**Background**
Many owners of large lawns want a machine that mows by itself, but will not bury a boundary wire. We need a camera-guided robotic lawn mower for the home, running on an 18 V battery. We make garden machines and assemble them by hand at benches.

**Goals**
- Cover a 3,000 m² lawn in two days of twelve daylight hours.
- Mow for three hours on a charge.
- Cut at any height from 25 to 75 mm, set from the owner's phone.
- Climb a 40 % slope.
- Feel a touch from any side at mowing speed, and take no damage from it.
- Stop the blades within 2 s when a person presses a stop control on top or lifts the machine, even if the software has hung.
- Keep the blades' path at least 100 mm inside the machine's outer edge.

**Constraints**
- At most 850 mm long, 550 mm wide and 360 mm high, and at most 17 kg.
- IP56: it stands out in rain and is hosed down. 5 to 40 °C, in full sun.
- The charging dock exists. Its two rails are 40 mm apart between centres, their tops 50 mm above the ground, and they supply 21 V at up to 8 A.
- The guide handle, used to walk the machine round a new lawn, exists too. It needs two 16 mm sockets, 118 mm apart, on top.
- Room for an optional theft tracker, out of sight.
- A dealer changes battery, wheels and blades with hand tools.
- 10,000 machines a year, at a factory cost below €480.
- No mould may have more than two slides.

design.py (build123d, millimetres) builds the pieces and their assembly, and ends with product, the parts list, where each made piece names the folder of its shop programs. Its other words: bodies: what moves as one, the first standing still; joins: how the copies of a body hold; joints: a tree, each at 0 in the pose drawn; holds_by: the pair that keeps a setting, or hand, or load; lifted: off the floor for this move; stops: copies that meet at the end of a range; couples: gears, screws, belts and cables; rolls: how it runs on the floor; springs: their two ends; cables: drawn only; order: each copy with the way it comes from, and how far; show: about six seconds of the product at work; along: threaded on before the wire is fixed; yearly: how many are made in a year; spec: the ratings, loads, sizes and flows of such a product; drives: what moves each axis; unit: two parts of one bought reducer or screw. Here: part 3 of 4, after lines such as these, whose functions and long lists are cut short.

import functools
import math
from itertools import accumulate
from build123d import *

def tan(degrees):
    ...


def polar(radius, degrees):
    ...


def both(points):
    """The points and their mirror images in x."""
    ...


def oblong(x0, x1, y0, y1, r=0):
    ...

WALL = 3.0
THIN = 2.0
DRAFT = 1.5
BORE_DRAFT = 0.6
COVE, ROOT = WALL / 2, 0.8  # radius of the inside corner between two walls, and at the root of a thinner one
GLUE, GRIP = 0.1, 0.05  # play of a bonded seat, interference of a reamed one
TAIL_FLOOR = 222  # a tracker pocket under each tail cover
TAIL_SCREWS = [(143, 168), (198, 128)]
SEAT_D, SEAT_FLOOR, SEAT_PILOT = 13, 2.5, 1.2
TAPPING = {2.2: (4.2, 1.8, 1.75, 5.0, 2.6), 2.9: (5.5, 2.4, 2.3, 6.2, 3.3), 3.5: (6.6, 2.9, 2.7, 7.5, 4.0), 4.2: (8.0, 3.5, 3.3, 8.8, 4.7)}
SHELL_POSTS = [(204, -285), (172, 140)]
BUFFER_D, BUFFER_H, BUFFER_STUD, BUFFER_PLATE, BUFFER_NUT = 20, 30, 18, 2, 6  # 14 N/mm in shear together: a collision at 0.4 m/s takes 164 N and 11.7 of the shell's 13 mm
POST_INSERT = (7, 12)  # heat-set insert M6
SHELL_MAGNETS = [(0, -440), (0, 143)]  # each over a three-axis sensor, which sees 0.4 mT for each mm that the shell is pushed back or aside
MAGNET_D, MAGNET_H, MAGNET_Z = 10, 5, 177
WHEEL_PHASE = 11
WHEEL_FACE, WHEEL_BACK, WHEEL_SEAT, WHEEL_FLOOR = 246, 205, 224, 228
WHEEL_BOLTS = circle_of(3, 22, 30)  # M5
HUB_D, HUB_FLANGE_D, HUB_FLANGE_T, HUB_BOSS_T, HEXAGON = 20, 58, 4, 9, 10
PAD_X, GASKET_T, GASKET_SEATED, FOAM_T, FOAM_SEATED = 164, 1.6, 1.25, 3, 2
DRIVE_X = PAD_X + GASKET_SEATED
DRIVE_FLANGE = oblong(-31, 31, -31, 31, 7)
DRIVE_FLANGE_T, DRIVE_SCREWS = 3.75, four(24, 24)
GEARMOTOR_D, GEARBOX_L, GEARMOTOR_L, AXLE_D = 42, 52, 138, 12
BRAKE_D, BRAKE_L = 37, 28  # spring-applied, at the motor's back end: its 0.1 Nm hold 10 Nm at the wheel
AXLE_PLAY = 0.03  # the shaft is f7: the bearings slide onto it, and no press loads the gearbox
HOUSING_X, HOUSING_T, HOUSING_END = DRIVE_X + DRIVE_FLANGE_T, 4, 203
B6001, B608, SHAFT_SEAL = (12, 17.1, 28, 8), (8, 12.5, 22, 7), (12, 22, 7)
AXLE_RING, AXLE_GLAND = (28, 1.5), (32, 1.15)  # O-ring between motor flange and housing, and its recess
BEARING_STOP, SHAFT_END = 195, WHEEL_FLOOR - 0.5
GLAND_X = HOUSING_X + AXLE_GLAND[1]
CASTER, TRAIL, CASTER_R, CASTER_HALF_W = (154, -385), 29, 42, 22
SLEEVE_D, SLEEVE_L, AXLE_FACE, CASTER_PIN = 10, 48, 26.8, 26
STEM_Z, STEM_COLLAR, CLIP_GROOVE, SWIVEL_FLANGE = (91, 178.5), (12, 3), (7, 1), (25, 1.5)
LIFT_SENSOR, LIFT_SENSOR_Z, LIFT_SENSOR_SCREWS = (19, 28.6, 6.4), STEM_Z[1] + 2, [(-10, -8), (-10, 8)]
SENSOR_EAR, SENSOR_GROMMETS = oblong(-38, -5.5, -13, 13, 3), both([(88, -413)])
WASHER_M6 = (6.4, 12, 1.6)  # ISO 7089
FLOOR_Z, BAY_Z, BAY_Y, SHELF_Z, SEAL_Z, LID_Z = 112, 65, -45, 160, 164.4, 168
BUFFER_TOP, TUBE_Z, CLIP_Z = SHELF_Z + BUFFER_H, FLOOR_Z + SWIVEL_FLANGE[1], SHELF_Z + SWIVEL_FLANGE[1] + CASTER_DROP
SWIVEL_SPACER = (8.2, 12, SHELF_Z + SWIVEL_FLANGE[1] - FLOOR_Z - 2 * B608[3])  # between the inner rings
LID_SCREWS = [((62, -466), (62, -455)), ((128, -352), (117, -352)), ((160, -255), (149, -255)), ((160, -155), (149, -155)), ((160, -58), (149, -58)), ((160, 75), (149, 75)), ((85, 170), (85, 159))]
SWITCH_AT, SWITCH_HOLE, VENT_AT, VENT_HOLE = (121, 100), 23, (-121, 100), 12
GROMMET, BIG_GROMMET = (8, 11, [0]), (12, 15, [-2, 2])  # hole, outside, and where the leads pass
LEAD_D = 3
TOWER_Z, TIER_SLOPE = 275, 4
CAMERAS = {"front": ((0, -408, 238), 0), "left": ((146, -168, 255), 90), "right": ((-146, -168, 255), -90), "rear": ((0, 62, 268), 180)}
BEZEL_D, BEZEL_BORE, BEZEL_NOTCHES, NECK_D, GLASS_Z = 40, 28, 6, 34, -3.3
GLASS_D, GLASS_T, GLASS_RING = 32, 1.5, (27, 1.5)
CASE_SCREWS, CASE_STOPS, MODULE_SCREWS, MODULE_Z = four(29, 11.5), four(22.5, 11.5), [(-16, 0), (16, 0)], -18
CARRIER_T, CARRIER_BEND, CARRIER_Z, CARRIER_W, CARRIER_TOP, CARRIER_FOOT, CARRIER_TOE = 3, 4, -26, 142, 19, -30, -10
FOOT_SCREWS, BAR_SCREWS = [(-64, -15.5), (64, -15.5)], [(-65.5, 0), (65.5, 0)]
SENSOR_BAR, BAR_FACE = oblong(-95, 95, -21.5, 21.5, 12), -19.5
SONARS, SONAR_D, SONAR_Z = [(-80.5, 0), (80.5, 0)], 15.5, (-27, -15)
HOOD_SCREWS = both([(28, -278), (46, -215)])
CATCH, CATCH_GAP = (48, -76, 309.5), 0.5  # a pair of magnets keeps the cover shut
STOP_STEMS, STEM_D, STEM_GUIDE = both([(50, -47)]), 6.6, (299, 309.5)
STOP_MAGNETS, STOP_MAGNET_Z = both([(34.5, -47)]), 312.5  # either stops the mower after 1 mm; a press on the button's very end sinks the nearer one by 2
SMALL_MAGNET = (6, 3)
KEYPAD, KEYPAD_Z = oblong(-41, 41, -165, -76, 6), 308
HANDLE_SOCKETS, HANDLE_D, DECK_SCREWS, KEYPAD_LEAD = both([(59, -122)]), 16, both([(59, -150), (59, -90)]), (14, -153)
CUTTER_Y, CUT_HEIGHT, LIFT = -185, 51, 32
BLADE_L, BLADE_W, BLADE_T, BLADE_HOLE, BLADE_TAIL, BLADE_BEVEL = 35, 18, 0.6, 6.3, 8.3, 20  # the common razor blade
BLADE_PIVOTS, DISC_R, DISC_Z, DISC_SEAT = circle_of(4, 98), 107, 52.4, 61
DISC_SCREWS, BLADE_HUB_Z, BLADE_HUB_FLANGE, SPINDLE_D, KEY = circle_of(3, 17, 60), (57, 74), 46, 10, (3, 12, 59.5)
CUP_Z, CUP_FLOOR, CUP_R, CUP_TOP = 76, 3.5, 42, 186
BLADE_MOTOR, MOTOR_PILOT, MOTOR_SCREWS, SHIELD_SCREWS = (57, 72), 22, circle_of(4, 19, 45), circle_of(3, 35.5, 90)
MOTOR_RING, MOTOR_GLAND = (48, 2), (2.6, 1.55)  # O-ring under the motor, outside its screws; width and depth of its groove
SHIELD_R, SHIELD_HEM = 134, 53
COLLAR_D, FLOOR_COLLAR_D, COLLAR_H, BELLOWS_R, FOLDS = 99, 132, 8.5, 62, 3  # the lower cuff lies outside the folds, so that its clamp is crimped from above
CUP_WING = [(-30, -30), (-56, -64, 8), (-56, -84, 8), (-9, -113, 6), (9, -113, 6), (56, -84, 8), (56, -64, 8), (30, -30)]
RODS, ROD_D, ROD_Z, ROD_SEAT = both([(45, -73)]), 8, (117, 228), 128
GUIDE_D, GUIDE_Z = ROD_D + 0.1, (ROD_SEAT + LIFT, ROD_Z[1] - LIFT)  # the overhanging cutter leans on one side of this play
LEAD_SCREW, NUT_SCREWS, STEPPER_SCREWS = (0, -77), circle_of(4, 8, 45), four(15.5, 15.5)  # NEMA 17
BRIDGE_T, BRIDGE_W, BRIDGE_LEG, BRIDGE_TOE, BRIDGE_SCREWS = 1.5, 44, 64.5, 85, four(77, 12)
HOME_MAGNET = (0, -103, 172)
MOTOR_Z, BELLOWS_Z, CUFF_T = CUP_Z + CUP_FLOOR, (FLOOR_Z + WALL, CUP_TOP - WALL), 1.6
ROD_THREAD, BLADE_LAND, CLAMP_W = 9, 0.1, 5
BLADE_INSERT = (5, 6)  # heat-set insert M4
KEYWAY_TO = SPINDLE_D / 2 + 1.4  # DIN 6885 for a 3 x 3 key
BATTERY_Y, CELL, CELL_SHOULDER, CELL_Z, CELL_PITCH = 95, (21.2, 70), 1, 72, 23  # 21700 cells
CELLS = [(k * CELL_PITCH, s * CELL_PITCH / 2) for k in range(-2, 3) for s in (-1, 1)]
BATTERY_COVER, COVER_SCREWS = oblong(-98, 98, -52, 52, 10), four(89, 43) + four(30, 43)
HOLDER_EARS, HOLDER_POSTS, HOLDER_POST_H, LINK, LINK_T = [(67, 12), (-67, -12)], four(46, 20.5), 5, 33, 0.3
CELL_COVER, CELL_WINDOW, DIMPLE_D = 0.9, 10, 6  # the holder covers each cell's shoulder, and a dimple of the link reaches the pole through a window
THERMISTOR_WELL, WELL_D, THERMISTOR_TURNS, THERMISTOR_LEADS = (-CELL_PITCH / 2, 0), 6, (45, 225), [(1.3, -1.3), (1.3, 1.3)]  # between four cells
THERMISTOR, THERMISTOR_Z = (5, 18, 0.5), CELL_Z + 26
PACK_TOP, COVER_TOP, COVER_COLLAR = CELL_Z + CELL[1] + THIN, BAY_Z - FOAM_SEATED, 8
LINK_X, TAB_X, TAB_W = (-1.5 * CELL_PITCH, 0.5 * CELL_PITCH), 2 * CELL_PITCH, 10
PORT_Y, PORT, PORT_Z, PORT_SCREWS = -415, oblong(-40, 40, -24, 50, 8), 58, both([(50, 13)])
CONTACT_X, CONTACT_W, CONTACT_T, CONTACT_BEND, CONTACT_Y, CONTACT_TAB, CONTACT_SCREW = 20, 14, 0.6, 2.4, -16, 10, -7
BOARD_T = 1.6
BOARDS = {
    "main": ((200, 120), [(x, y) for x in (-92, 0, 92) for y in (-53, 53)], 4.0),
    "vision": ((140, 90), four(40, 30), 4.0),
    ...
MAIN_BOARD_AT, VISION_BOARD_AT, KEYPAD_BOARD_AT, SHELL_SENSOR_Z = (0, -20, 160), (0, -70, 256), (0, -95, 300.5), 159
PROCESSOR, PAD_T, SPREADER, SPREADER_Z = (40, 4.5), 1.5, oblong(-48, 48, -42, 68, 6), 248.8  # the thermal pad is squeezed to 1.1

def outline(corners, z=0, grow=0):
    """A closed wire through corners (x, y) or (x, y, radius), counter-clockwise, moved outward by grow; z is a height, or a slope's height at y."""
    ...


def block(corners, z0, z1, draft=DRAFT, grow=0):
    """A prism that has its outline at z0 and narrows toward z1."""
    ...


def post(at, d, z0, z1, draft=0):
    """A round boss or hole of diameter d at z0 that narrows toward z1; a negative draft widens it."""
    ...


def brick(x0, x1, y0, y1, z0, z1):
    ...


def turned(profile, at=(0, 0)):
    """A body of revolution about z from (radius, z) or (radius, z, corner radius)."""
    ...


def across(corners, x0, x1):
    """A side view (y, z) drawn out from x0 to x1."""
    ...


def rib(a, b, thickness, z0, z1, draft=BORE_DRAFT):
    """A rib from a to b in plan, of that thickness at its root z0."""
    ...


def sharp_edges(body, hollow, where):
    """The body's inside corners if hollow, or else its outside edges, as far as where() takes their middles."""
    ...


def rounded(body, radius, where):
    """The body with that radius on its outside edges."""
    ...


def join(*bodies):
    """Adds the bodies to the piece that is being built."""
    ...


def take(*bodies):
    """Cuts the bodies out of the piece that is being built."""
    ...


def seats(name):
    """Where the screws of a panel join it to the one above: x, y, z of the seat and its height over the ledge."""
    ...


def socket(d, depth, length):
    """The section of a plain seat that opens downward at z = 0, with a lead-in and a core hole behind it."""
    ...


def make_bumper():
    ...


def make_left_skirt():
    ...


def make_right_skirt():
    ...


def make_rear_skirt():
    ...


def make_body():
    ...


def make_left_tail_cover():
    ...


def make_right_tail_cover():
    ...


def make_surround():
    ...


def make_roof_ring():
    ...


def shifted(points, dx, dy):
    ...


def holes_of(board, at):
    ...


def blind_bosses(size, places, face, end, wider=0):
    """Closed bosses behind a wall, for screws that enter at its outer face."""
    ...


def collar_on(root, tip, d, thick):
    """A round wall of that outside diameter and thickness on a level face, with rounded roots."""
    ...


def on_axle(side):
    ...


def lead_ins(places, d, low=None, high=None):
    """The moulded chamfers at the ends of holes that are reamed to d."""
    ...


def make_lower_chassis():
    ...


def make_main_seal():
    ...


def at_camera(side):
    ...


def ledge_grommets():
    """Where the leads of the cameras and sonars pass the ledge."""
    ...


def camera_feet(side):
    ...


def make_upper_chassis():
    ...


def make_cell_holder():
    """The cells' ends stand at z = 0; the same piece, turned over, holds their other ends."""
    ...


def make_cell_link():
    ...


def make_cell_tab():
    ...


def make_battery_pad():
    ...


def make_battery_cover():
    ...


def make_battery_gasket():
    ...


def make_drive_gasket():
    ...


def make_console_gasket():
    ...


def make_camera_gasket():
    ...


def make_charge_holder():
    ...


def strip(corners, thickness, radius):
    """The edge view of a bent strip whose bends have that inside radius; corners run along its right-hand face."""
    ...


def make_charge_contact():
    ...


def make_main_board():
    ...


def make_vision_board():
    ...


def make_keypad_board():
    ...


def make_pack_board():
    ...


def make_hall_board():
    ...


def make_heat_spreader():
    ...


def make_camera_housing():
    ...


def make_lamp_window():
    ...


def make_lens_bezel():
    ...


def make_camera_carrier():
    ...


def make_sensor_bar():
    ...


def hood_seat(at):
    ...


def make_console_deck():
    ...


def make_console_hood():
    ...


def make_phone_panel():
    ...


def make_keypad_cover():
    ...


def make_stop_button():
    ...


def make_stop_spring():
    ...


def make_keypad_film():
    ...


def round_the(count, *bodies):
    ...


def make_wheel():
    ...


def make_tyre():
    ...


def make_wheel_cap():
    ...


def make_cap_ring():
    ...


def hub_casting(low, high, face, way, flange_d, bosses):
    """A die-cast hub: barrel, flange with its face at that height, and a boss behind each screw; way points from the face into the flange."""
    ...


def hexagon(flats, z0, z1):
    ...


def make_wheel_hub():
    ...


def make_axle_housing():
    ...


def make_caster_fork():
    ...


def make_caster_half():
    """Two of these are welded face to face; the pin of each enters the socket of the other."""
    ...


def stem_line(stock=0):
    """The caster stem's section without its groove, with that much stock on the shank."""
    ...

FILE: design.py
def make_caster_stem():
    """Knurled below the collar, where it is pressed into the fork; ground above it, where it slides in the bearings. Its top holds a magnet."""
    groove, wide = CLIP_GROOVE
    with BuildPart() as stem:
        with BuildSketch(Plane.XZ):
            Polygon(*stem_line(), align=None)
            with Locations((groove / 2, CLIP_Z)):
                Rectangle(1, wide, align=Align.MIN, mode=Mode.SUBTRACT)
        revolve(axis=Axis.Z)
    return stem.part


# ---------------------------------------------------------------- cutter and lift

def cup_body(inside=0, top=CUP_TOP + 8):
    return post((0, 0), 2 * (CUP_R - inside), CUP_Z + inside * CUP_FLOOR / WALL, top, -DRAFT)


def cup_moulding():
    """The motor cup before its guides are reamed."""
    low, nut, (d, h) = CUP_TOP - WALL, shifted(NUT_SCREWS, *LEAD_SCREW), SMALL_MAGNET
    r, half, deep = sum(MOTOR_RING) / 2, MOTOR_GLAND[0] / 2, MOTOR_GLAND[1]
    groove = turned([(r - half + 0.05, MOTOR_Z - deep), (r + half - 0.05, MOTOR_Z - deep), (r + half + 0.05, MOTOR_Z + 0.1), (r - half - 0.05, MOTOR_Z + 0.1)])
    with BuildPart() as cup:
        add(post((0, 0), COLLAR_D + 7, low, CUP_TOP).fuse(block(CUP_WING, low, CUP_TOP, 0)))
        join(cup_body(top=low + 1), post((0, 0), 2 * CUP_R + 5.6, CUP_TOP - 1, CUP_TOP + 8, DRAFT), *[post(p, GUIDE_D + 7, low + 1.5, z, 1) for p in RODS for z in GUIDE_Z])
        fillet(sharp_edges(cup.solid(), True, lambda p: abs(p.Z - low - WALL / 2) > 1), ROOT)
        join(collar_on(low, low - COLLAR_H, COLLAR_D + 0.1, 2.2), *[rib(p, (x, -math.sqrt((CUP_R + 1.5) ** 2 - x * x)), 2.4, CUP_TOP - 1, CUP_TOP + 7.5) for p in RODS for x in (p[0] * 0.6, p[0] * 0.15)])
        join(*[post(p, TAPPING[2.9][3], low - 6, low + 1, -1) for p in nut], post(HOME_MAGNET, d + 4, HOME_MAGNET[2], low + 1, -1))
        take(rounded(cup_body(WALL, CUP_TOP + 9), COVE, lambda p: p.Z < CUP_TOP))
        join(*[rib(polar(36, a), polar(40.5, a), 2.2, CUP_Z + 1, CUP_Z + 12) for a in (90, 210, 330)])
        blind_bosses(3.5, SHIELD_SCREWS, CUP_Z, CUP_Z + 13.5, 0.3)
        take(groove, *lead_ins(RODS, GUIDE_D, *GUIDE_Z))
        take(post(LEAD_SCREW, 10.4, CUP_TOP + 1, low - 7, -BORE_DRAFT), *[post(p, TAPPING[2.9][2], CUP_TOP + 0.1, low - 7, BORE_DRAFT) for p in nut], Pos(*HOME_MAGNET) * turned(socket(d + GLUE, h, low - HOME_MAGNET[2])))
        take(post((0, 0), MOTOR_PILOT + 0.2, CUP_Z - 1, CUP_Z + 5), *[post(p, 4.5, CUP_Z - 1, CUP_Z + 5) for p in MOTOR_SCREWS])
    return cup.part


def make_motor_cup():
    with BuildPart() as cup:
        add(cup_moulding())
        take(*[post(p, GUIDE_D, *GUIDE_Z) for p in RODS])
    return cup.part


def bellows_line(out):
    """The bellows' section from bottom to top: its inner face at 0, its outer face at 1."""
    (low, high), r = BELLOWS_Z, COLLAR_D / 2 - 0.1 + out * CUFF_T
    foot, pitch = r + (FLOOR_COLLAR_D - COLLAR_D) / 2, (high - low - 2 * COLLAR_H - 2) / (FOLDS + 0.5)
    first, root, peak = low + COLLAR_H + 1 + pitch / 2, 0.2 + 0.7 * (1 - out), 0.2 + 0.7 * out
    line = [(foot, low), (foot, first - pitch / 2 + peak), (r, first - root)]
    for z in (first + k * pitch for k in range(FOLDS)):
        line += [(r, z + root), (BELLOWS_R - (1 - out) * 1.5, z + pitch / 2 - peak), (BELLOWS_R - (1 - out) * 1.5, z + pitch / 2 + peak), (r, z + pitch - root)]
    return line + [(r, high)]


def make_bellows():
    with BuildPart() as bellows:
        with BuildSketch(Plane.XZ):
            Polygon(*bellows_line(1), *bellows_line(0)[::-1], align=None)
            with Locations((COLLAR_D / 2 + 1, BELLOWS_Z[1] - CLAMP_W)):
                Rectangle(1.5, 1.5, align=(Align.MIN, Align.MAX))  # the bead on which the upper clamp lies
        revolve(axis=Axis.Z)
    return bellows.part


def make_guide_rod():
    """Its knurled foot is pressed into the chassis until its top stands at the height of the bridge."""
    length = ROD_Z[1] - ROD_Z[0]
    with BuildPart() as rod:
        Cylinder(ROD_D / 2, length, align=(Align.CENTER, Align.CENTER, Align.MIN))
        chamfer(rod.edges().filter_by(GeomType.CIRCLE), 0.5)
        take(post((0, 0), 4, length, length - ROD_THREAD), post((0, 0), 3.3, length, length - ROD_THREAD - 3))  # tapped M4
    return rod.part


def make_lift_bridge():
    leg, top, rods = BRIDGE_LEG, ROD_Z[1], shifted(RODS, 0, -LEAD_SCREW[1])
    edge = strip([(-BRIDGE_TOE, ROD_SEAT), (-leg, ROD_SEAT), (-leg, top), (leg, top), (leg, ROD_SEAT), (BRIDGE_TOE, ROD_SEAT)], BRIDGE_T, BRIDGE_T)
    with BuildPart() as bridge:
        extrude(Face(Plane.XZ * outline(edge)), BRIDGE_W / 2, both=True)
        for places, d in (([(0, 0)], 22.2), (STEPPER_SCREWS, 3.4), (rods, 4.5), (BRIDGE_SCREWS, TAPPING[3.5][4])):
            with Locations(*[(x, y, top + BRIDGE_T) for x, y in places]):
                Hole(d / 2)
    return bridge.part


def shield_body(inside=0):
    low, top = SHIELD_HEM - bool(inside), CUP_Z - inside
    return turned([(0, low), (SHIELD_R - inside, low), (SHIELD_R - 1 - inside, top - 10 + inside / 2, 6 - inside), (SHIELD_R - 10 - inside / 2, top, 6 - inside), (0, top)])


def make_blade_shield():
    low = CUP_Z - WALL
    with BuildPart() as shield:
        add(shield_body() - shield_body(WALL))
        join(post((0, 0), 2 * CUP_R + 4.6, CUP_Z - 1, CUP_Z + 3, 1) - post((0, 0), 2 * CUP_R + 0.4, CUP_Z - 1, CUP_Z + 3, -3), *round_the(12, rib((44, 0), (SHIELD_R - 7, 0), THIN, low + 0.5, low - 3.5, 2)))
        take(post((0, 0), 50, low - 1, CUP_Z + 1), *[post(p, TAPPING[3.5][4], low - 1, CUP_Z + 1) for p in SHIELD_SCREWS])
    return shield.part


def disc_line(up):
    return [(HUB_D / 2 + 0.1, DISC_SEAT - WALL + up), (30, DISC_SEAT - WALL + up), (84, DISC_Z + up), (DISC_R, DISC_Z + up)]


def make_blade_disc():
    d, depth = BLADE_INSERT
    with BuildPart() as disc:
        add(turned(disc_line(0) + [(DISC_R, DISC_Z + WALL), (DISC_R - 0.2, DISC_Z + 7), (DISC_R - 2.2, DISC_Z + 7), (DISC_R - 2.4, DISC_Z + WALL)] + disc_line(WALL)[-2::-1]))
        ribs = Compound(round_the(8, rib((34, 0), (DISC_R - 1.5, 0), THIN, DISC_Z, DISC_Z + 6.8)))
        join(*ribs.cut(turned([(0, 0), (DISC_R, 0), *disc_line(1)[::-1], (0, DISC_SEAT - 2)])).solids(), *[post(p, d + 5.5, DISC_Z + 1, DISC_Z + depth + 3, 1) for p in BLADE_PIVOTS])
        take(*[post(p, d, DISC_Z, DISC_Z + depth + 1) for p in BLADE_PIVOTS], *[post(p, 4.5, DISC_Z, DISC_SEAT + 1) for p in DISC_SCREWS])
    return disc.part


def blade_hub_casting():
    return hub_casting(*BLADE_HUB_Z, DISC_SEAT, 1, BLADE_HUB_FLANGE, DISC_SCREWS)


def make_blade_hub():
    with BuildPart() as hub:
        add(blade_hub_casting())
        take(post((0, 0), SPINDLE_D, *BLADE_HUB_Z), brick(0, KEYWAY_TO, -KEY[0] / 2, KEY[0] / 2, *BLADE_HUB_Z), *[post(p, 4, DISC_SEAT, BLADE_HUB_Z[1]) for p in DISC_SCREWS])  # tapped M4
    return hub.part


def make_blade():
    run = (BLADE_T - BLADE_LAND) / tan(BLADE_BEVEL)
    with BuildPart() as blade:
        with BuildSketch(Plane.YZ.offset(-BLADE_TAIL)):
            Polygon(*both([(BLADE_W / 2, 0), (BLADE_W / 2, BLADE_LAND), (BLADE_W / 2 - run, BLADE_T)]), align=None)
        extrude(amount=BLADE_L)
        Hole(BLADE_HOLE / 2)
    return blade.part


# ---------------------------------------------------------------- bought parts

def annulus(bore, d, height, z=0):
    with BuildPart() as part:
        with BuildSketch(Plane.XY.offset(z)):
            Circle(d / 2)
            if bore:
                Circle(bore / 2, mode=Mode.SUBTRACT)
        extrude(amount=height)
    return part.part


def screw(d, length, head, height, point, socket_size=0):
    """A round-headed screw with a hexagon socket of that size, or a cross recess."""
    tip = 0.1 * d if point > d / 2 else d / 2 - point
    with BuildPart() as part:
        add(turned([(0, -length), (tip, -length), (d / 2, point - length), (d / 2, 0), (head / 2, 0), (head / 2, 0.45 * height), (0.32 * head, height), (0, height)]))
        take(hexagon(socket_size, 0.4 * height, height) if socket_size else brick(-0.25 * head, 0.25 * head, -0.4, 0.4, 0.4 * height, height).fuse(brick(-0.4, 0.4, -0.25 * head, 0.25 * head, 0.4 * height, height)))
    return part.part


@functools.cache
def make_tapping_screw(d, length):
    return screw(d, length, *TAPPING[d][:2], 0.8 * d)


@functools.cache
def make_button_screw(d, length):  # ISO 7380
    return screw(d, length, {3: 5.7, 4: 7.6, 5: 9.5, 6: 10.5}[d], 0.55 * d, 0.12 * d, {3: 2, 4: 2.5, 5: 3, 6: 4}[d])


def make_cover_screw():  # ISO 1479, 7 across flats
    with BuildPart() as part:
        join(hexagon(7, 0, 3), turned([(0, -16), (0.4, -16), (2.1, -12.6), (2.1, 0), (0, 0)]))
    return part.part


def make_axle_bolt():  # ISO 4017 M6
    with BuildPart() as bolt:
        join(hexagon(10, 0, 4), post((0, 0), 6, 0, -65))
    return bolt.part


def make_axle_nut():  # ISO 7040 M6
    with BuildPart() as nut:
        join(hexagon(10, 0, 5.2), post((0, 0), 9.4, 5.2, 7, 20))
        Hole(3)
    return nut.part


def make_e_clip():  # DIN 6799
    with BuildPart() as clip:
        add(annulus(CLIP_GROOVE[0], 14, 0.9))
        take(brick(0, 8, -3.1, 3.1, 0, 1))
    return clip.part

def make_inner_ring(size):
    return annulus(size[0], size[1], size[3])


def make_outer_ring(size, flange=None):
    with BuildPart() as race:
        add(annulus(size[1] + 0.1, size[2], size[3]))
        if flange:
            add(annulus(size[2] - 1, *flange))
        take(*[annulus(0, size[2] - 4.6, 0.3, z) for z in (0, size[3] - 0.3)])
    return race.part


def make_shaft_seal():
    bore, d, width = SHAFT_SEAL
    with BuildPart() as seal:
        add(turned([(d / 2 - 1.2, 0), (d / 2, 0), (d / 2, width), (bore / 2 + 0.8, width), ((bore - AXLE_PLAY) / 2, 2), (bore / 2 + 1, 1), (bore / 2 + 2, width - 1.5), (d / 2 - 1.2, width - 1.5)]))
    return seal.part


def make_gearmotor():
    back, pilot = DRIVE_X - GEARMOTOR_L, BEARING_STOP - 2 * B6001[3]
    with BuildPart() as case:
        add(turned([(0, back), (BRAKE_D / 2, back, 1), (BRAKE_D / 2, back + BRAKE_L), (GEARMOTOR_D / 2 - 0.5, back + BRAKE_L, 1), (GEARMOTOR_D / 2 - 0.5, DRIVE_X - GEARBOX_L), (GEARMOTOR_D / 2, DRIVE_X - GEARBOX_L), (GEARMOTOR_D / 2, DRIVE_X), (0, DRIVE_X)]))
        join(block(DRIVE_FLANGE, DRIVE_X, HOUSING_X, 0), post((0, 0), B6001[2] - 0.05, HOUSING_X, pilot))
        take(post((0, 0), AXLE_D + 0.1, DRIVE_X - 20, pilot), post((0, 0), B6001[2] - 4.6, pilot - 1, pilot), *[post(p, TAPPING[4.2][4], DRIVE_X, HOUSING_X) for p in DRIVE_SCREWS])
    return case.part


def make_gearmotor_shaft():
    with BuildPart() as shaft:
        join(post((0, 0), AXLE_D - AXLE_PLAY, DRIVE_X - 19.9, WHEEL_BACK), hexagon(HEXAGON - 0.04, WHEEL_BACK, SHAFT_END))
        take(post((0, 0), 5, SHAFT_END, SHAFT_END - 13))
    return shaft.part


def make_blade_motor():
    d, length = BLADE_MOTOR
    with BuildPart() as case:
        add(turned([(6.05, MOTOR_Z - 3), (MOTOR_PILOT / 2, MOTOR_Z - 3), (MOTOR_PILOT / 2, MOTOR_Z), (d / 2, MOTOR_Z), (d / 2, MOTOR_Z + length, 4), (0, MOTOR_Z + length), (0, MOTOR_Z + 60.1), (6.05, MOTOR_Z + 60.1)]))
        take(*[post(p, 4, MOTOR_Z, MOTOR_Z + 8) for p in MOTOR_SCREWS])
    return case.part


def make_key():  # DIN 6885 B
    return brick(SPINDLE_D / 2 - 1.8, SPINDLE_D / 2 + 1.2, -KEY[0] / 2, KEY[0] / 2, KEY[2], KEY[2] + KEY[1])


def make_blade_motor_shaft():
    low, high = BLADE_HUB_Z
    with BuildPart() as shaft:
        join(post((0, 0), 12, high, MOTOR_Z + 60), post((0, 0), SPINDLE_D - 0.02, low + 0.5, high))
        take(make_key(), post((0, 0), 4, low, low + 11))
    return shaft.part


def make_blade_screw():
    with BuildPart() as pivot:
        add(turned([(0, -6), (2, -6), (2, 0), (3, 0), (3, DISC_Z - CUT_HEIGHT), (5.5, DISC_Z - CUT_HEIGHT), (5.5, 2.4), (3.5, 3.6), (0, 3.6)]))
        take(hexagon(3, 1.6, 4))
    return pivot.part


def make_stepper():
    with BuildPart() as case:
        with BuildSketch():
            chamfer(Rectangle(42.3, 42.3).vertices(), 4.5)
        extrude(amount=-34)
        join(post((0, 0), 22, 0, 2))
        take(post((0, 0), 8.1, -30.1, 2), *[post(p, 3, 0, -4.5) for p in STEPPER_SCREWS])
    return case.part


def make_lead_screw():
    return annulus(0, 8, 130, -30)


def make_lead_nut():
    with BuildPart() as nut:
        join(annulus(8, 22, 3.5), annulus(8, 10.2, 11.5, -11.5))
        with Locations(*NUT_SCREWS):
            Hole(3.5 / 2)
    return nut.part


def make_band_clamp(collar):
    r = collar / 2 - 0.1 + CUFF_T
    with BuildPart() as clamp:
        join(annulus(2 * r - 0.2, 2 * r + 1.2, CLAMP_W), brick(-4, 4, r + 0.3, r + 3.5, 0, CLAMP_W))
    return clamp.part


def make_lift_sensor():
    """It senses at its origin; its flange and its lead point to -x."""
    width, length, height = LIFT_SENSOR
    with BuildPart() as sensor:
        join(block(oblong(4 - width, 4, -length / 2, length / 2, 1), 0, height / 2, 0), block(oblong(-4, 4, -length / 2, length / 2, 1), height / 2, height, 0))
        take(*[post(p, TAPPING[2.9][4], 0, height) for p in LIFT_SENSOR_SCREWS])
    return sensor.part


def make_cell():
    d, length = CELL
    return turned([(0, 0), (d / 2, 0, CELL_SHOULDER), (d / 2, length, CELL_SHOULDER), (0, length)])


def make_thermistor():
    """A film that lies on the side of a cell, drawn about the well between the cells."""
    (width, length, thick), cell = THERMISTOR, (CELL_PITCH / math.sqrt(2), 0)
    with BuildPart() as film:
        add(post(cell, CELL[0] + GLUE + 2 * thick, 0, length) & brick(0, cell[0], -width / 2, width / 2, 0, length))
        take(post(cell, CELL[0] + GLUE, 0, length))
    return film.part


def make_buffer_plate():
    with BuildPart() as plate:
        join(annulus(6, BUFFER_D, BUFFER_PLATE), annulus(6, 9, BUFFER_NUT), annulus(0, 9, 1, BUFFER_NUT))
    return plate.part


def make_buffer_rubber():
    with BuildPart() as rubber:
        add(annulus(0, BUFFER_D, BUFFER_H - 2 * BUFFER_PLATE, BUFFER_PLATE))
        take(annulus(0, 9, BUFFER_NUT + 1))
    return rubber.part


def make_buffer_stud():
    with BuildPart() as stud:
        join(annulus(0, BUFFER_D, BUFFER_PLATE, BUFFER_H - BUFFER_PLATE), annulus(0, 6, BUFFER_STUD, BUFFER_H))
    return stud.part


def make_grommet(size):
    """A push-in seal that is moulded round its leads; the panel lies between z = 0 and -WALL."""
    hole, rim = size[0] / 2, size[1] / 2
    with BuildPart() as seal:
        add(turned([(0, -WALL - 1.5), (hole - 0.3, -WALL - 1.5), (hole + 0.6, -WALL - 0.3), (hole + 0.6, -WALL), (hole, -WALL), (hole, 0), (rim, 0), (rim, 1.5, 1), (0, 1.5)]))
        take(*[post((x, 0), LEAD_D, -WALL - 2, 2) for x in size[2]])
    return seal.part


def make_vent():
    r = VENT_HOLE / 2
    return turned([(0, -WALL - 4), (r - 0.8, -WALL - 4), (r + 0.5, -WALL - 0.4), (r + 0.5, -WALL), (r, -WALL), (r, 0), (8.5, 0), (8.5, 5, 2), (0, 5)])


def make_switch_body():
    r = SWITCH_HOLE / 2 - 0.1
    with BuildPart() as body:
        add(turned([(0, -17), (r, -17), (r, 0), (13, 0), (13, 2.2, 1), (0, 2.2)]))
        join(*round_the(2, Solid.extrude(Face(Plane.XZ * outline([(r - 1, -16), (r - 0.2, -16), (r + 0.6, -WALL - 0.3), (r + 0.6, -WALL), (r - 1, -WALL)], -2)), (0, -4, 0))))
        Sphere(9.8, mode=Mode.SUBTRACT)
        join(*[brick(-3.15, 3.15, y - 0.4, y + 0.4, -25, -16.5) for y in (-3.5, 3.5)])
    return body.part


def make_switch_rocker():
    with BuildPart() as rocker:
        Sphere(9.6)
        take(Rot(X=10) * across([(0, 2), (15, 4.6), (15, 20), (-15, 20), (-15, 4.6)], -15, 15), Rot(X=10) * brick(-15, 15, -15, 15, -15, -4.8))
    return rocker.part


def make_camera_module():
    """A board camera with an M12 lens and an infrared lamp behind each window."""
    with BuildPart() as module:
        add(block(oblong(-50, 50, -7.5, 7.5, 3), MODULE_Z, MODULE_Z - BOARD_T, 0).fuse(brick(-19, 19, -13, 13, MODULE_Z, MODULE_Z - BOARD_T)))
        join(brick(-8, 8, -8, 8, MODULE_Z, MODULE_Z + 5), turned([(0, MODULE_Z + 5), (6, MODULE_Z + 5), (6, -9), (10, -9), (10, -4.5), (7.5, -4.5), (7, -5.2), (4, -4), (0, -3.7)]), *[post((x, 0), 6, MODULE_Z, MODULE_Z + 3) for x in (-45, 45)])
        take(*[post(p, TAPPING[2.2][4], MODULE_Z + 1, MODULE_Z - 3) for p in MODULE_SCREWS])
    return module.part


def make_o_ring(bore, cord):
    with BuildPart() as seal:
        Torus((bore + cord) / 2, cord / 2)
    return seal.part


def make_sonar():
    low, high = SONAR_Z
    return turned([(0, low), (SONAR_D / 2, low), (SONAR_D / 2, high - 0.5), (SONAR_D / 2 - 1, high - 0.5), (SONAR_D / 2 - 1.3, high + 1), (0, high + 1)])


def make_processor():
    return brick(-PROCESSOR[0] / 2, PROCESSOR[0] / 2, -PROCESSOR[0] / 2, PROCESSOR[0] / 2, 0, PROCESSOR[1])


def make_thermal_pad():
    return brick(-17, 17, -17, 17, 0, PAD_T)


# ---------------------------------------------------------------- places

def upward(*at):
    """The place of a piece that is turned over, such as a screw that goes in from below."""
    return Pos(*at) * Rot(X=180)


def hanging(*at):
    return Pos(*at) * Rot(Y=180)


SIDES = (1, -1)  # left, right
AXLES = [on_axle(side) for side in SIDES]
WHEELS = [on_axle(side) * Rot(Z=-side * WHEEL_PHASE) for side in SIDES]
SWIVELS = [Pos(side * CASTER[0], CASTER[1]) for side in SIDES]
SWIVEL_ENDS = [Pos(Z=FLOOR_Z), upward(0, 0, SHELF_Z + SWIVEL_FLANGE[1])]
LIFT_SENSORS = [swivel * Pos(Z=LIFT_SENSOR_Z) * Rot(Z=turn) for swivel, turn in zip(SWIVELS, (0, 180))]
CASTER_AXLES = [swivel * Pos(0, TRAIL, CASTER_R) * Rot(Y=90 * side) for swivel, side in zip(SWIVELS, SIDES)]
CUTTER, BRIDGE, BATTERY, CHARGE = Pos(0, CUTTER_Y), Pos(0, CUTTER_Y + LEAD_SCREW[1]), Pos(0, BATTERY_Y), Pos(0, PORT_Y)
BLADES = [CUTTER * Pos(x, y, CUT_HEIGHT) * Rot(Z=math.degrees(math.atan2(y, x))) for x, y in BLADE_PIVOTS]
BRIDGE_TOP = ROD_Z[1] + BRIDGE_T
PACK_ENDS = [BATTERY * Pos(Z=CELL_Z + CELL[1]), BATTERY * hanging(0, 0, CELL_Z)]
THERMISTORS = [BATTERY * Pos(*THERMISTOR_WELL, THERMISTOR_Z) * Rot(Z=turn) for turn in THERMISTOR_TURNS]
LENSES = [at_camera(side) for side in CAMERAS]
BOARD_AT = {
    "main": Pos(*MAIN_BOARD_AT),
    "vision": hanging(*VISION_BOARD_AT),
    "keypad": Pos(*KEYPAD_BOARD_AT) * Pos(Z=-BOARD_T),
    "pack": BATTERY * Pos(Z=PACK_TOP + HOLDER_POST_H),
}
HALL_AT = [CUTTER * Pos(0, HOME_MAGNET[1], ROD_SEAT), *[hanging(*at, SHELL_SENSOR_Z) for at in SHELL_MAGNETS]]
POSTS = [Pos(*p, SHELF_Z) for p in both(SHELL_POSTS)]
SKIRT_SEATS = seats("bumper") + both(seats("side")) + seats("rear")


def spot(place, *at):
    return [round(v, 2) for v in (place * Pos(*at)).position]


if __name__ == "__main__":
    tapping, button = make_tapping_screw, make_button_screw
    battery_gasket, drive_gasket, camera_gasket = make_battery_gasket(), make_drive_gasket(), make_camera_gasket()
    holder, cell, link, tab, contact, hall = make_cell_holder(), make_cell(), make_cell_link(), make_cell_tab(), make_charge_contact(), make_hall_board()
    grommet, cover_screw, washer, axle_ring = make_grommet(GROMMET), make_cover_screw(), annulus(*WASHER_M6), make_o_ring(*AXLE_RING)
    gearmotor, gearmotor_shaft, housing, shaft_seal = make_gearmotor(), make_gearmotor_shaft(), make_axle_housing(), make_shaft_seal()
    axle_inner, axle_outer, swivel_inner, swivel_outer = make_inner_ring(B6001), make_outer_ring(B6001), make_inner_ring(B608), make_outer_ring(B608, SWIVEL_FLANGE)
    hub, hub_washer, wheel, tyre, cap, cap_ring = make_wheel_hub(), annulus(5.3, 15, 1), make_wheel(), make_tyre(), make_wheel_cap(), make_cap_ring()
    fork, stem, clip, half, sleeve, bolt, nut = make_caster_fork(), make_caster_stem(), make_e_clip(), make_caster_half(), annulus(6.4, SLEEVE_D, SLEEVE_L), make_axle_bolt(), make_axle_nut()
    spacer, lift_sensor, thermistor = annulus(*SWIVEL_SPACER), make_lift_sensor(), make_thermistor()
    rod, blade, blade_screw = make_guide_rod(), make_blade(), make_blade_screw()
    blade_insert, post_insert = annulus(4, *BLADE_INSERT, -BLADE_INSERT[1]), annulus(6, *POST_INSERT, -POST_INSERT[1])
    carrier, case, window, bezel, module = make_camera_carrier(), make_camera_housing(), make_lamp_window(), make_lens_bezel(), make_camera_module()
    glass, glass_ring, sonar = annulus(0, GLASS_D, GLASS_T), make_o_ring(*GLASS_RING), make_sonar()
    spring, stop_washer, magnet, small_magnet = make_stop_spring(), annulus(3.2, 9, 0.8), annulus(0, MAGNET_D, MAGNET_H), annulus(0, *SMALL_MAGNET)
    buffer_plate, buffer_rubber, buffer_stud = make_buffer_plate(), make_buffer_rubber(), make_buffer_stud()
    assembly = Compound(children=[
        Pos() * make_lower_chassis(),  # Lower chassis-1
        Pos() * make_main_seal(),  # Main seal-1
        Pos() * make_upper_chassis(),  # Upper chassis-1
        *[Pos(*p, LID_Z + WALL) * tapping(4.2, 16) for p in both([at for at, _ in LID_SCREWS])],  # Lid screw
        upward(*SWITCH_AT, BAY_Z) * make_switch_body(),  # Power switch-1
        upward(*SWITCH_AT, BAY_Z) * make_switch_rocker(),  # Power switch rocker-1
        upward(*VENT_AT, BAY_Z) * make_vent(),  # Vent-1
        CHARGE * Pos(Z=FLOOR_Z + WALL) * make_grommet(BIG_GROMMET),  # Charge grommet-1
        CHARGE * make_charge_holder(),  # Charge holder-1
        *[CHARGE * Pos(side * CONTACT_X, 0, PORT_Z - CONTACT_T) * contact for side in SIDES],  # Charge contact
        *[CHARGE * upward(side * CONTACT_X, CONTACT_SCREW, PORT_Z - CONTACT_T) * tapping(2.9, 9.5) for side in SIDES],  # Contact screw
        *[CHARGE * upward(*p, FLOOR_Z - WALL) * tapping(3.5, 13) for p in PORT_SCREWS],  # Port screw
        *[end * holder for end in PACK_ENDS],  # Cell holder
        *[BATTERY * Pos(*p, CELL_Z) * cell for p in CELLS],  # Cell
        *[end * Pos(x, 0, CELL_COVER) * link for end in PACK_ENDS for x in LINK_X],  # Cell link
        *[end * Pos(TAB_X, 0, CELL_COVER) * tab for end in PACK_ENDS],  # Cell tab
        *[place * thermistor for place in THERMISTORS],  # Cell thermistor
        BOARD_AT["pack"] * make_pack_board(),  # Pack board-1
        *[BOARD_AT["pack"] * Pos(*p, BOARD_T) * tapping(2.2, 6.5) for p in HOLDER_POSTS],  # Pack board screw
        *[PACK_ENDS[0] * upward(*p, 0) * tapping(4.2, 16) for p in HOLDER_EARS],  # Pack screw
        BATTERY * Pos(Z=COVER_TOP) * battery_gasket,  # Battery gasket-1
        BATTERY * make_battery_cover(),  # Battery cover-1
        PACK_ENDS[1] * Pos(Z=THIN) * make_battery_pad(),  # Battery pad-1
        *[BATTERY * upward(*p, COVER_TOP - WALL) * cover_screw for p in COVER_SCREWS],  # Battery cover screw
        BOARD_AT["main"] * make_main_board(),  # Main board-1
        *[BOARD_AT["main"] * Pos(*p, BOARD_T) * tapping(3.5, 13) for p in BOARDS["main"][1]],  # Main board screw
        BOARD_AT["vision"] * make_vision_board(),  # Vision board-1
        BOARD_AT["vision"] * Pos(Z=BOARD_T) * make_processor(),  # Processor module-1
        BOARD_AT["vision"] * Pos(Z=BOARD_T + PROCESSOR[1]) * make_thermal_pad(),  # Thermal pad-1
        Pos(*VISION_BOARD_AT[:2]) * make_heat_spreader(),  # Heat spreader-1
        *[upward(*p, SPREADER_Z - WALL) * tapping(3.5, 19) for p in holes_of("vision", VISION_BOARD_AT)],  # Vision board screw
        *[place * hall for place in HALL_AT],  # Hall board
        *[place * Pos(*p, BOARD_T) * tapping(2.9, 9.5) for place in HALL_AT for p in BOARDS["hall"][1]],  # Hall board screw
        *[axle * Pos(Z=PAD_X) * drive_gasket for axle in AXLES],  # Drive gasket
        *[axle * gearmotor for axle in AXLES],  # Wheel motor
        *[place * gearmotor_shaft for place in WHEELS],  # Wheel motor shaft
        *[axle * Pos(Z=GLAND_X - AXLE_RING[1] / 2) * axle_ring for axle in AXLES],  # Axle O-ring
        *[axle * housing for axle in AXLES],  # Axle housing
        *[axle * Pos(Z=BEARING_STOP - k * B6001[3]) * axle_outer for axle in AXLES for k in (1, 2)],  # Axle bearing outer ring
        *[axle * Pos(Z=BEARING_STOP - k * B6001[3]) * axle_inner for axle in AXLES for k in (1, 2)],  # Axle bearing inner ring
        *[axle * Pos(Z=HOUSING_END - SHAFT_SEAL[2]) * shaft_seal for axle in AXLES],  # Shaft seal
        *[axle * Pos(*p, HOUSING_X + HOUSING_T) * tapping(4.2, 22) for axle in AXLES for p in DRIVE_SCREWS],  # Drive screw
        *[place * hub for place in WHEELS],  # Wheel hub
        *[place * Pos(Z=WHEEL_FLOOR) * hub_washer for place in WHEELS],  # Hub washer
        *[place * Pos(Z=WHEEL_FLOOR + 1) * button(5, 12) for place in WHEELS],  # Hub screw
        *[place * wheel for place in WHEELS],  # Wheel
        *[place * tyre for place in WHEELS],  # Tyre
        *[place * Pos(*p, WHEEL_FLOOR) * hub_washer for place in WHEELS for p in WHEEL_BOLTS],  # Wheel washer
        *[place * Pos(*p, WHEEL_FLOOR + 1) * button(5, 12) for place in WHEELS for p in WHEEL_BOLTS],  # Wheel bolt
        *[place * cap_ring for place in WHEELS],  # Cap ring
        *[place * cap for place in WHEELS],  # Wheel cap
        *[swivel * end * swivel_outer for swivel in SWIVELS for end in SWIVEL_ENDS],  # Swivel bearing outer ring
        *[swivel * end * swivel_inner for swivel in SWIVELS for end in SWIVEL_ENDS],  # Swivel bearing inner ring
        *[swivel * Pos(Z=FLOOR_Z + B608[3]) * spacer for swivel in SWIVELS],  # Swivel spacer
        *[swivel * stem for swivel in SWIVELS],  # Caster stem
        *[swivel * Pos(Z=CLIP_Z + 0.05) * clip for swivel in SWIVELS],  # Stem clip
        *[swivel * Pos(Z=STEM_Z[1] - SMALL_MAGNET[1]) * small_magnet for swivel in SWIVELS],  # Stem magnet
        *[place * lift_sensor for place in LIFT_SENSORS],  # Lift sensor
        *[place * Pos(*p, LIFT_SENSOR[2] / 2) * tapping(2.9, 9.5) for place in LIFT_SENSORS for p in LIFT_SENSOR_SCREWS],  # Lift sensor screw
        *[Pos(*p, LID_Z + WALL) * grommet for p in SENSOR_GROMMETS],  # Lid grommet
        *[swivel * fork for swivel in SWIVELS],  # Caster fork
        *[axle * Rot(Y=turn) * half for axle in CASTER_AXLES for turn in (0, 180)],  # Caster wheel half
        *[axle * Pos(Z=-SLEEVE_L / 2) * sleeve for axle in CASTER_AXLES],  # Caster sleeve
        *[axle * Rot(Y=turn) * Pos(Z=AXLE_FACE) * washer for axle in CASTER_AXLES for turn in (180, 0)],  # Caster washer
        *[axle * upward(0, 0, -AXLE_FACE - WASHER_M6[2]) * bolt for axle in CASTER_AXLES],  # Caster bolt
        *[axle * Pos(Z=AXLE_FACE + WASHER_M6[2]) * nut for axle in CASTER_AXLES],  # Caster nut
        *[CUTTER * Pos(*p, ROD_Z[0]) * rod for p in RODS],  # Guide rod
        BRIDGE * make_lift_bridge(),  # Lift bridge-1
        *[BRIDGE * Pos(*p, ROD_SEAT + BRIDGE_T) * tapping(3.5, 13) for p in BRIDGE_SCREWS],  # Bridge screw
        *[CUTTER * Pos(*p, BRIDGE_TOP) * button(4, 8) for p in RODS],  # Rod screw
        BRIDGE * upward(0, 0, BRIDGE_TOP) * make_stepper(),  # Lift motor-1
        BRIDGE * upward(0, 0, BRIDGE_TOP) * make_lead_screw(),  # Lead screw-1
        *[BRIDGE * upward(*p, ROD_Z[1]) * button(3, 5) for p in STEPPER_SCREWS],  # Lift motor screw
        BRIDGE * Pos(Z=CUP_TOP) * make_lead_nut(),  # Lead nut-1
        *[BRIDGE * Pos(*p, CUP_TOP + 3.5) * tapping(2.9, 9.5) for p in NUT_SCREWS],  # Lead nut screw
        CUTTER * make_motor_cup(),  # Motor cup-1
        CUTTER * Pos(*HOME_MAGNET) * small_magnet,  # Home magnet-1
        CUTTER * make_bellows(),  # Bellows-1
        CUTTER * Pos(Z=BELLOWS_Z[1] - CLAMP_W) * make_band_clamp(COLLAR_D),  # Bellows clamp-1
        CUTTER * Pos(Z=BELLOWS_Z[0]) * make_band_clamp(FLOOR_COLLAR_D),  # Floor clamp-1
        CUTTER * Pos(Z=MOTOR_Z - MOTOR_GLAND[1] + MOTOR_RING[1] / 2) * make_o_ring(*MOTOR_RING),  # Motor O-ring-1
        CUTTER * make_blade_motor(),  # Blade motor-1
        CUTTER * make_blade_motor_shaft(),  # Blade motor shaft-1
        *[CUTTER * upward(*p, CUP_Z) * button(4, 10) for p in MOTOR_SCREWS],  # Blade motor screw
        CUTTER * make_blade_shield(),  # Blade shield-1
        *[CUTTER * upward(*p, CUP_Z - WALL) * tapping(3.5, 13) for p in SHIELD_SCREWS],  # Shield screw
        CUTTER * make_key(),  # Key-1
        CUTTER * make_blade_hub(),  # Blade hub-1
        CUTTER * Pos(Z=BLADE_HUB_Z[0] - 1) * annulus(4.3, 12, 1),  # Spindle washer-1
        CUTTER * upward(0, 0, BLADE_HUB_Z[0] - 1) * button(4, 10),  # Spindle screw-1
        CUTTER * make_blade_disc(),  # Blade disc-1
        *[CUTTER * upward(*p, DISC_SEAT - WALL) * button(4, 10) for p in DISC_SCREWS],  # Disc screw
        *[CUTTER * upward(*p, DISC_Z) * blade_insert for p in BLADE_PIVOTS],  # Blade insert
        *[CUTTER * upward(*p, DISC_Z) * blade_screw for p in BLADE_PIVOTS],  # Blade screw
        *[place * blade for place in BLADES],  # Blade
        *[lens * carrier for lens in LENSES],  # Camera carrier
        *[Pos(x, y, z + CARRIER_T) * tapping(2.9, 9.5) for side in CAMERAS for x, y, z in camera_feet(side)],  # Carrier screw
        *[lens * upward(0, 0, CARRIER_Z - CARRIER_T) * grommet for lens in LENSES],  # Camera grommet
        *[place * grommet for place in ledge_grommets()],  # Ledge grommet
        *[lens * Pos(Z=CARRIER_Z) * camera_gasket for lens in LENSES],  # Camera gasket
        *[lens * case for lens in LENSES],  # Camera housing
        *[lens * upward(*p, CARRIER_Z - CARRIER_T) * tapping(2.9, 13) for lens in LENSES for p in CASE_SCREWS],  # Camera housing screw
        *[lens * module for lens in LENSES],  # Camera module
        *[lens * upward(*p, MODULE_Z - BOARD_T) * tapping(2.2, 6.5) for lens in LENSES for p in MODULE_SCREWS],  # Camera module screw
        *[lens * Rot(Z=turn) * window for lens in LENSES for turn in (0, 180)],  # Lamp window
        *[lens * Pos(Z=GLASS_Z - 0.4) * glass_ring for lens in LENSES],  # Lens O-ring
        *[lens * Pos(Z=GLASS_Z) * glass for lens in LENSES],  # Lens protector
        *[lens * bezel for lens in LENSES],  # Lens bezel
        LENSES[0] * make_sensor_bar(),  # Sensor bar-1
        *[LENSES[0] * Pos(*p) * sonar for p in SONARS],  # Sonar
        *[LENSES[0] * Pos(*p, BAR_FACE) * button(3, 10) for p in BAR_SCREWS],  # Sensor bar screw
        Pos(Z=TOWER_Z) * make_console_gasket(),  # Console gasket-1
        Pos() * make_console_deck(),  # Console deck-1
        *[upward(*p, TOWER_Z - WALL) * tapping(3.5, 13) for p in DECK_SCREWS],  # Deck screw
        BOARD_AT["keypad"] * make_keypad_board(),  # Keypad board-1
        *[BOARD_AT["keypad"] * upward(*p, 0) * tapping(2.2, 6.5) for p in BOARDS["keypad"][1]],  # Keypad board screw
        Pos(Z=KEYPAD_Z) * make_keypad_film(),  # Keypad film-1
        Pos() * make_keypad_cover(),  # Keypad cover-1
        *[Pos(*CATCH) * Pos(Z=z) * small_magnet for z in (-SMALL_MAGNET[1], CATCH_GAP)],  # Catch magnet
        Pos() * make_console_hood(),  # Console hood-1
        Pos() * make_phone_panel(),  # Phone panel-1
        *[upward(*p, hood_seat(p)) * tapping(2.9, 9.5) for p in HOOD_SCREWS],  # Hood screw
        Pos() * make_stop_button(),  # Stop button-1
        *[Pos(*p, STOP_MAGNET_Z) * magnet for p in STOP_MAGNETS],  # Stop magnet
        *[Pos(*p, STEM_GUIDE[1]) * spring for p in STOP_STEMS],  # Stop spring
        *[upward(*p, STEM_GUIDE[0]) * stop_washer for p in STOP_STEMS],  # Stop washer
        *[upward(*p, STEM_GUIDE[0] - 0.8) * tapping(2.9, 9.5) for p in STOP_STEMS],  # Stop screw
        Pos() * make_body(),  # Body-1
        Pos() * make_surround(),  # Camera surround-1
        Pos() * make_roof_ring(),  # Roof ring-1
        Pos() * make_bumper(),  # Bumper-1
        Pos() * make_left_skirt(),  # Left skirt-1
        Pos() * make_right_skirt(),  # Right skirt-1
        Pos() * make_rear_skirt(),  # Rear skirt-1
        Pos() * make_left_tail_cover(),  # Left tail cover-1
        Pos() * make_right_tail_cover(),  # Right tail cover-1
        *[upward(x, y, z - SEAT_FLOOR) * tapping(3.5, 9.5) for x, y, z, _ in seats("surround")],  # Roof screw
        *[upward(x, y, z - SEAT_FLOOR) * tapping(3.5, 13) for x, y, z, _ in seats("body")],  # Surround screw
        *[upward(x, y, z - SEAT_FLOOR) * tapping(3.5, 13) for x, y, z, _ in SKIRT_SEATS],  # Skirt screw
        *[upward(*p, TAIL_FLOOR - 2.6) * tapping(3.5, 13) for p in both(TAIL_SCREWS)],  # Tail cover screw
        *[Pos(*p, MAGNET_Z) * magnet for p in SHELL_MAGNETS],  # Shell magnet
        *[place * upward(0, 0, BUFFER_H) * post_insert for place in POSTS],  # Post insert
        *[place * buffer_stud for place in POSTS],  # Shell post stud
        *[place * buffer_rubber for place in POSTS],  # Shell post rubber
        *[place * buffer_plate for place in POSTS],  # Shell post foot
        *[place * upward(0, 0, -WALL) * washer for place in POSTS],  # Post washer
        *[place * upward(0, 0, -WALL - WASHER_M6[2]) * button(6, 10) for place in POSTS],  # Post screw
    ])


# ---------------------------------------------------------------- product

RED, BLACK, GREY, DARK = "#e0352b plastic", "#303030 plastic", "#56585b plastic", "#1c1c1e plastic"
X, Y, Z = [1, 0, 0], [0, 1, 0], [0, 0, 1]
DOWN, NOSE = [0, 0, -1], [0, -1, 0]


def copies(name, last, first=1):
    return [f"{name}-{k}" for k in range(first, last + 1)]


def share(name, each, k):
    """The copies that belong to the k-th wheel, camera or end."""
    return copies(name, each * k, each * (k - 1) + 1)


def tapped(d, places, z0, z1, male=False):
    return [{"male": male, "d": d, "pitch": {3: 0.5, 4: 0.7, 5: 0.8, 6: 1, 8: 2}[d], "from": [x, y, z0], "to": [x, y, z1]} for x, y in places]


def made(material, finish, *names, **more):
    return {name: {"folder": name.lower().replace(" ", "_"), "material": material, "finish": finish, **more} for name in names}


def standard(size, *names):
    return {name: {"bought": size} for name in names}


def stainless(size, *names):
    return {name: {"bought": size, "material": "stainless steel 304", "finish": "stainless steel"} for name in names}


def locked(d, length, *names, finish="stainless steel", by="locking patch DIN267-28"):
    """A machine screw that is kept from shaking loose."""
    grams = round(0.0062 * d * d * (0.8 * length + 1.2 * d), 1)
    return {name: unit(f"button head screw ISO7380 M{d}x{length}, A2, with {by}", "stainless steel 304", finish, grams, threads=tapped(d, CENTRE, 0, -length, True)) for name in names}


def unit(name, material, finish, grams, **more):
    return {"bought": name, "material": material, "finish": finish, "grams": grams, **more}


def put(what, way, travel=30):
    return {"put": [what] if isinstance(what, str) else what, "from": way, "travel": travel}


def group(name, first, *steps):
    return {"group": name, "steps": [{"put": [first] if isinstance(first, str) else first}, *steps]}


CENTRE = [(0, 0)]
GEARMOTOR = "brushless gear motor 42 mm, 18 V 40 W, 100:1 in three stages, with Hall sensors, spring-applied brake 0.1 Nm 12 V 5 W, square flange and long hexagon shaft"
SPINDLE = "brushless motor 57 mm, 18 V 90 W 2850 rpm, sealed bearings, with shaft seal and Hall sensors"
STEPPER = "stepper motor NEMA 17 x 34, 1.3 A, with lead screw Tr8 x 2 x 100 and flanged nut"
SWITCH = "sealed round rocker switch IP67, hole 23, on-off, 16 A"
BUFFER = "rubber bobbin 20 x 30, 43 Shore A, male and female M6"
PIECES = {
    **made("ASA", RED, "Body", "Roof ring", "Left tail cover", "Right tail cover", "Stop button", "Cap ring"),
    **made("ASA", BLACK, "Camera surround", "Bumper", "Left skirt", "Right skirt", "Rear skirt", "Console deck", "Console hood", "Wheel cap", "Lens bezel"),
    **made("ASA", DARK, "Camera housing", "Sensor bar"),
    **made("PC", BLACK, "Keypad cover"),
    **made("PC", GREY, "Phone panel"),
    **made("PC", "#2a1618 plastic", "Lamp window"),
    **made("PET", GREY, "Keypad film", flexible=True),
    **made("PP-GF30", DARK, "Lower chassis", "Upper chassis", "Battery cover", "Charge holder"),
    **made("PP", BLACK, "Wheel", "Blade shield"),
    **made("TPE", "black rubber", "Tyre"),
    **made("PA6-GF30", BLACK, "Caster fork", "Blade disc"),
    **made("PBT-GF30", BLACK, "Motor cup"),  # it does not swell, so its guides keep their spacing
    **made("PA6", BLACK, "Caster wheel half"),
    **made("PC-ABS V0", GREY, "Cell holder"),
    **made("rubber EPDM", "black rubber", "Bellows", "Drive gasket", "Camera gasket"),
    **made("foam", "black rubber", "Main seal", "Battery gasket", "Console gasket", "Battery pad"),  # closed-cell EPDM
    **made("aluminium A380", "aluminium", "Axle housing"),
    **made("aluminium A380", "black paint", "Heat spreader"),
    **made("aluminium A380", "aluminium", "Wheel hub", threads=tapped(5, WHEEL_BOLTS, WHEEL_SEAT, WHEEL_SEAT - HUB_BOSS_T)),
    **made("aluminium A380", "aluminium", "Blade hub", threads=tapped(4, DISC_SCREWS, DISC_SEAT, DISC_SEAT + HUB_BOSS_T)),
    **made("aluminium 5052-H32", "black paint", "Camera carrier", threads=tapped(3, BAR_SCREWS, CARRIER_Z, CARRIER_Z - CARRIER_T)),
    **made("galvanised steel DX51D", "zinc steel", "Lift bridge"),
    **made("stainless steel 303", "stainless steel", "Guide rod", threads=tapped(4, CENTRE, ROD_Z[1] - ROD_Z[0], ROD_Z[1] - ROD_Z[0] - ROD_THREAD)),
    **made("stainless steel 304", "stainless steel", "Caster stem", "Stop spring"),
    **made("stainless steel 420", "stainless steel", "Blade"),
    **made("steel DC01", "nickel", "Cell link", "Cell tab"),
    **made("phosphor bronze", "nickel", "Charge contact", flexible=True),
    **made("FR4", "green", "Main board", "Vision board", "Keypad board", "Pack board", "Hall board"),
    **stainless("TAPPING 2.2x6.5", "Pack board screw", "Camera module screw", "Keypad board screw"),
    **stainless("TAPPING 2.9x9.5", "Contact screw", "Hall board screw", "Lead nut screw", "Carrier screw", "Hood screw", "Stop screw", "Lift sensor screw"),
    **stainless("TAPPING 2.9x13", "Camera housing screw"),
    **stainless("TAPPING 3.5x9.5", "Roof screw"),
    **stainless("TAPPING 3.5x13", "Port screw", "Main board screw", "Bridge screw", "Shield screw", "Deck screw", "Surround screw", "Skirt screw", "Tail cover screw"),
    **stainless("TAPPING 3.5x19", "Vision board screw"),
    **stainless("TAPPING 4.2x16", "Lid screw", "Pack screw"),
    **stainless("TAPPING 4.2x22", "Drive screw"),
    **locked(3, 5, "Lift motor screw"),
    **locked(3, 10, "Sensor bar screw", finish="blackened steel"),
    **locked(4, 8, "Rod screw"),
    **locked(4, 10, "Blade motor screw", "Spindle screw", "Disc screw"),
    **locked(5, 12, "Hub screw", "Wheel bolt"),
    **locked(6, 10, "Post screw", by="liquid thread lock"),  # it runs in freely, and so leaves the post's rubber untwisted

    **stainless("ISO4017 M6x65", "Caster bolt"),
    **stainless("ISO7040 M6", "Caster nut"),
    **stainless("ISO7089 M6", "Caster washer", "Post washer"),
    **stainless("DIN6799 7", "Stem clip"),
    **standard("INSERT M4x6", "Blade insert"),
    **standard("INSERT M6x12", "Post insert"),
    **{f"{place} bearing {race} ring": unit(f"sealed ball bearing {size}", "bearing steel 100Cr6", "steel", grams * part)
       for place, size, grams in (("Axle", "6001-2RS, 12 x 28 x 8", 22), ("Swivel", "F608-2RS, 8 x 22 x 7, with flange", 13)) for race, part in (("outer", 0.75), ("inner", 0.25))},
    **standard("ORING 27x1.5", "Lens O-ring"),
    **standard("ORING 28x1.5", "Axle O-ring"),
    **standard("ORING 48x2", "Motor O-ring"),
    **standard("MAGNET 6x3", "Home magnet", "Stem magnet", "Catch magnet"),
    **standard("MAGNET 10x5", "Shell magnet", "Stop magnet"),
    "Battery cover screw": unit("hexagon head tapping screw ISO1479 4.2 x 16", "stainless steel 304", "stainless steel", 2.3, threads=[{"male": True, "d": 4.2, "pitch": -1.4, "from": [0, 0, 0], "to": [0, 0, -16]}]),
    "Blade screw": unit("blade shoulder screw M4 x 6, shoulder 6 x 1.4, with locking patch", "hardened steel", "zinc steel", 2.2, threads=tapped(4, CENTRE, 0, -6, True)),
    **{name: unit(f"large or penny washer ISO7093 {size}, A2", "stainless steel 304", "stainless steel", grams)
       for name, size, grams in (("Hub washer", "M5, 15 x 1", 1.2), ("Wheel washer", "M5, 15 x 1", 1.2), ("Spindle washer", "M4, 12 x 1", 0.8), ("Stop washer", "M3, 9 x 0.8", 0.4))},
    "Key": unit("parallel key DIN6885 B 3 x 3 x 12", "steel C45", "steel", 0.8),
    "Caster sleeve": unit("spacer sleeve 6.4 x 10 x 48", "stainless steel 304", "stainless steel", 18),
    "Swivel spacer": unit("bearing spacer sleeve 8.2 x 12 x 35.5", "aluminium", "aluminium", 6),
    "Shaft seal": unit("rotary shaft seal 12 x 22 x 7, type A, nbr", "rubber NBR", "black rubber", 3),
    "Bellows clamp": unit("stepless ear clamp 102 x 5", "stainless steel 304", "stainless steel", 9, flexible=True),
    "Floor clamp": unit("stepless ear clamp 135 x 5", "stainless steel 304", "stainless steel", 12, flexible=True),
    "Charge grommet": unit("sealing grommet on two 3 mm leads, for a 12 mm hole in a 3 mm wall", "rubber EPDM", "black rubber", 0.8),
    **{name: unit("sealing grommet on a 3 mm lead, for an 8 mm hole in a 3 mm wall", "rubber EPDM", "black rubber", 0.4) for name in ("Camera grommet", "Ledge grommet", "Lid grommet")},
    "Vent": unit("snap-in pressure vent with PTFE membrane IP67, hole 12", "PA6", "black plastic", 2),
    "Power switch": unit(SWITCH, "PA6", "black plastic", 6),
    "Power switch rocker": unit(SWITCH, "PC", "black plastic", 2.5),
    "Wheel motor": unit(GEARMOTOR, "steel", "steel", 980),
    "Wheel motor shaft": unit(GEARMOTOR, "steel C45", "steel", 66, threads=tapped(5, CENTRE, SHAFT_END, SHAFT_END - 13)),
    "Blade motor": unit(SPINDLE, "steel", "black paint", 790, threads=tapped(4, MOTOR_SCREWS, MOTOR_Z, MOTOR_Z + 8)),
    "Blade motor shaft": unit(SPINDLE, "steel C45", "steel", 66, threads=tapped(4, CENTRE, BLADE_HUB_Z[0] + 0.5, BLADE_HUB_Z[0] + 11)),
    "Lift motor": unit(STEPPER, "laminated steel", "black paint", 214, threads=tapped(3, STEPPER_SCREWS, 0, -4.5)),
    "Lead screw": unit(STEPPER, "stainless steel 304", "rolled steel", 35, threads=tapped(8, CENTRE, 3, 100, True)),
    "Lead nut": unit(STEPPER, "brass", "brass", 14, threads=tapped(8, CENTRE, -11.5, 3.5)),
    "Shell post stud": unit(BUFFER, "zinc steel", "zinc steel", 8.6, threads=tapped(6, CENTRE, BUFFER_H, BUFFER_H + BUFFER_STUD, True)),
    "Shell post rubber": unit(BUFFER, "rubber NR", "black rubber", 9),
    "Shell post foot": unit(BUFFER, "zinc steel", "zinc steel", 5.8, threads=tapped(6, CENTRE, 0, BUFFER_NUT)),
    "Cell": unit("lithium-ion cell 21700, 3.6 V 4 Ah", "steel", "#3a7d5c plastic", 68),
    "Cell thermistor": unit("thin-film NTC thermistor 10 k, 18 x 5 x 0.5, with two leads", "PET", "#c98a2b plastic", 0.2),
    "Lift sensor": unit("sealed flange-mount Hall switch 28.6 x 19 x 6.4, 5 V, open collector, on a three-core lead", "PA6-GF30", "black plastic", 5),
    "Processor module": unit("vision processor module 10 TOPS, 5 V 6 W", "aluminium", "aluminium", 16),
    "Thermal pad": unit("thermal pad 34 x 34 x 1.5, 5 W/mK", "silicone", "grey rubber", 5),
    "Camera module": unit("board camera 2 MP with M12 lens and two infrared lamps, 5 V 0.8 W", "FR4", DARK, 18),
    "Lens protector": unit("coated glass disc 32 x 1.5", "glass", "clear", 3),
    "Sonar": unit("sealed ultrasonic sensor 40 kHz, 15.5 mm, 5 V", "aluminium", BLACK, 5),
}


def wheel_copies(k):
    return [*(f"{name}-{k}" for name in ("Wheel motor shaft", "Wheel hub", "Hub washer", "Hub screw", "Wheel", "Tyre", "Cap ring", "Wheel cap")), *share("Axle bearing inner ring", 2, k), *share("Wheel washer", 3, k), *share("Wheel bolt", 3, k)]


def fork_copies(k):
    return [*(f"{name}-{k}" for name in ("Caster stem", "Stem clip", "Stem magnet", "Caster fork", "Caster sleeve", "Caster bolt", "Caster nut")), *share("Caster washer", 2, k)]


def bearing(name, k):
    return [f"{name} bearing outer ring-{k}", f"{name} bearing inner ring-{k}"]
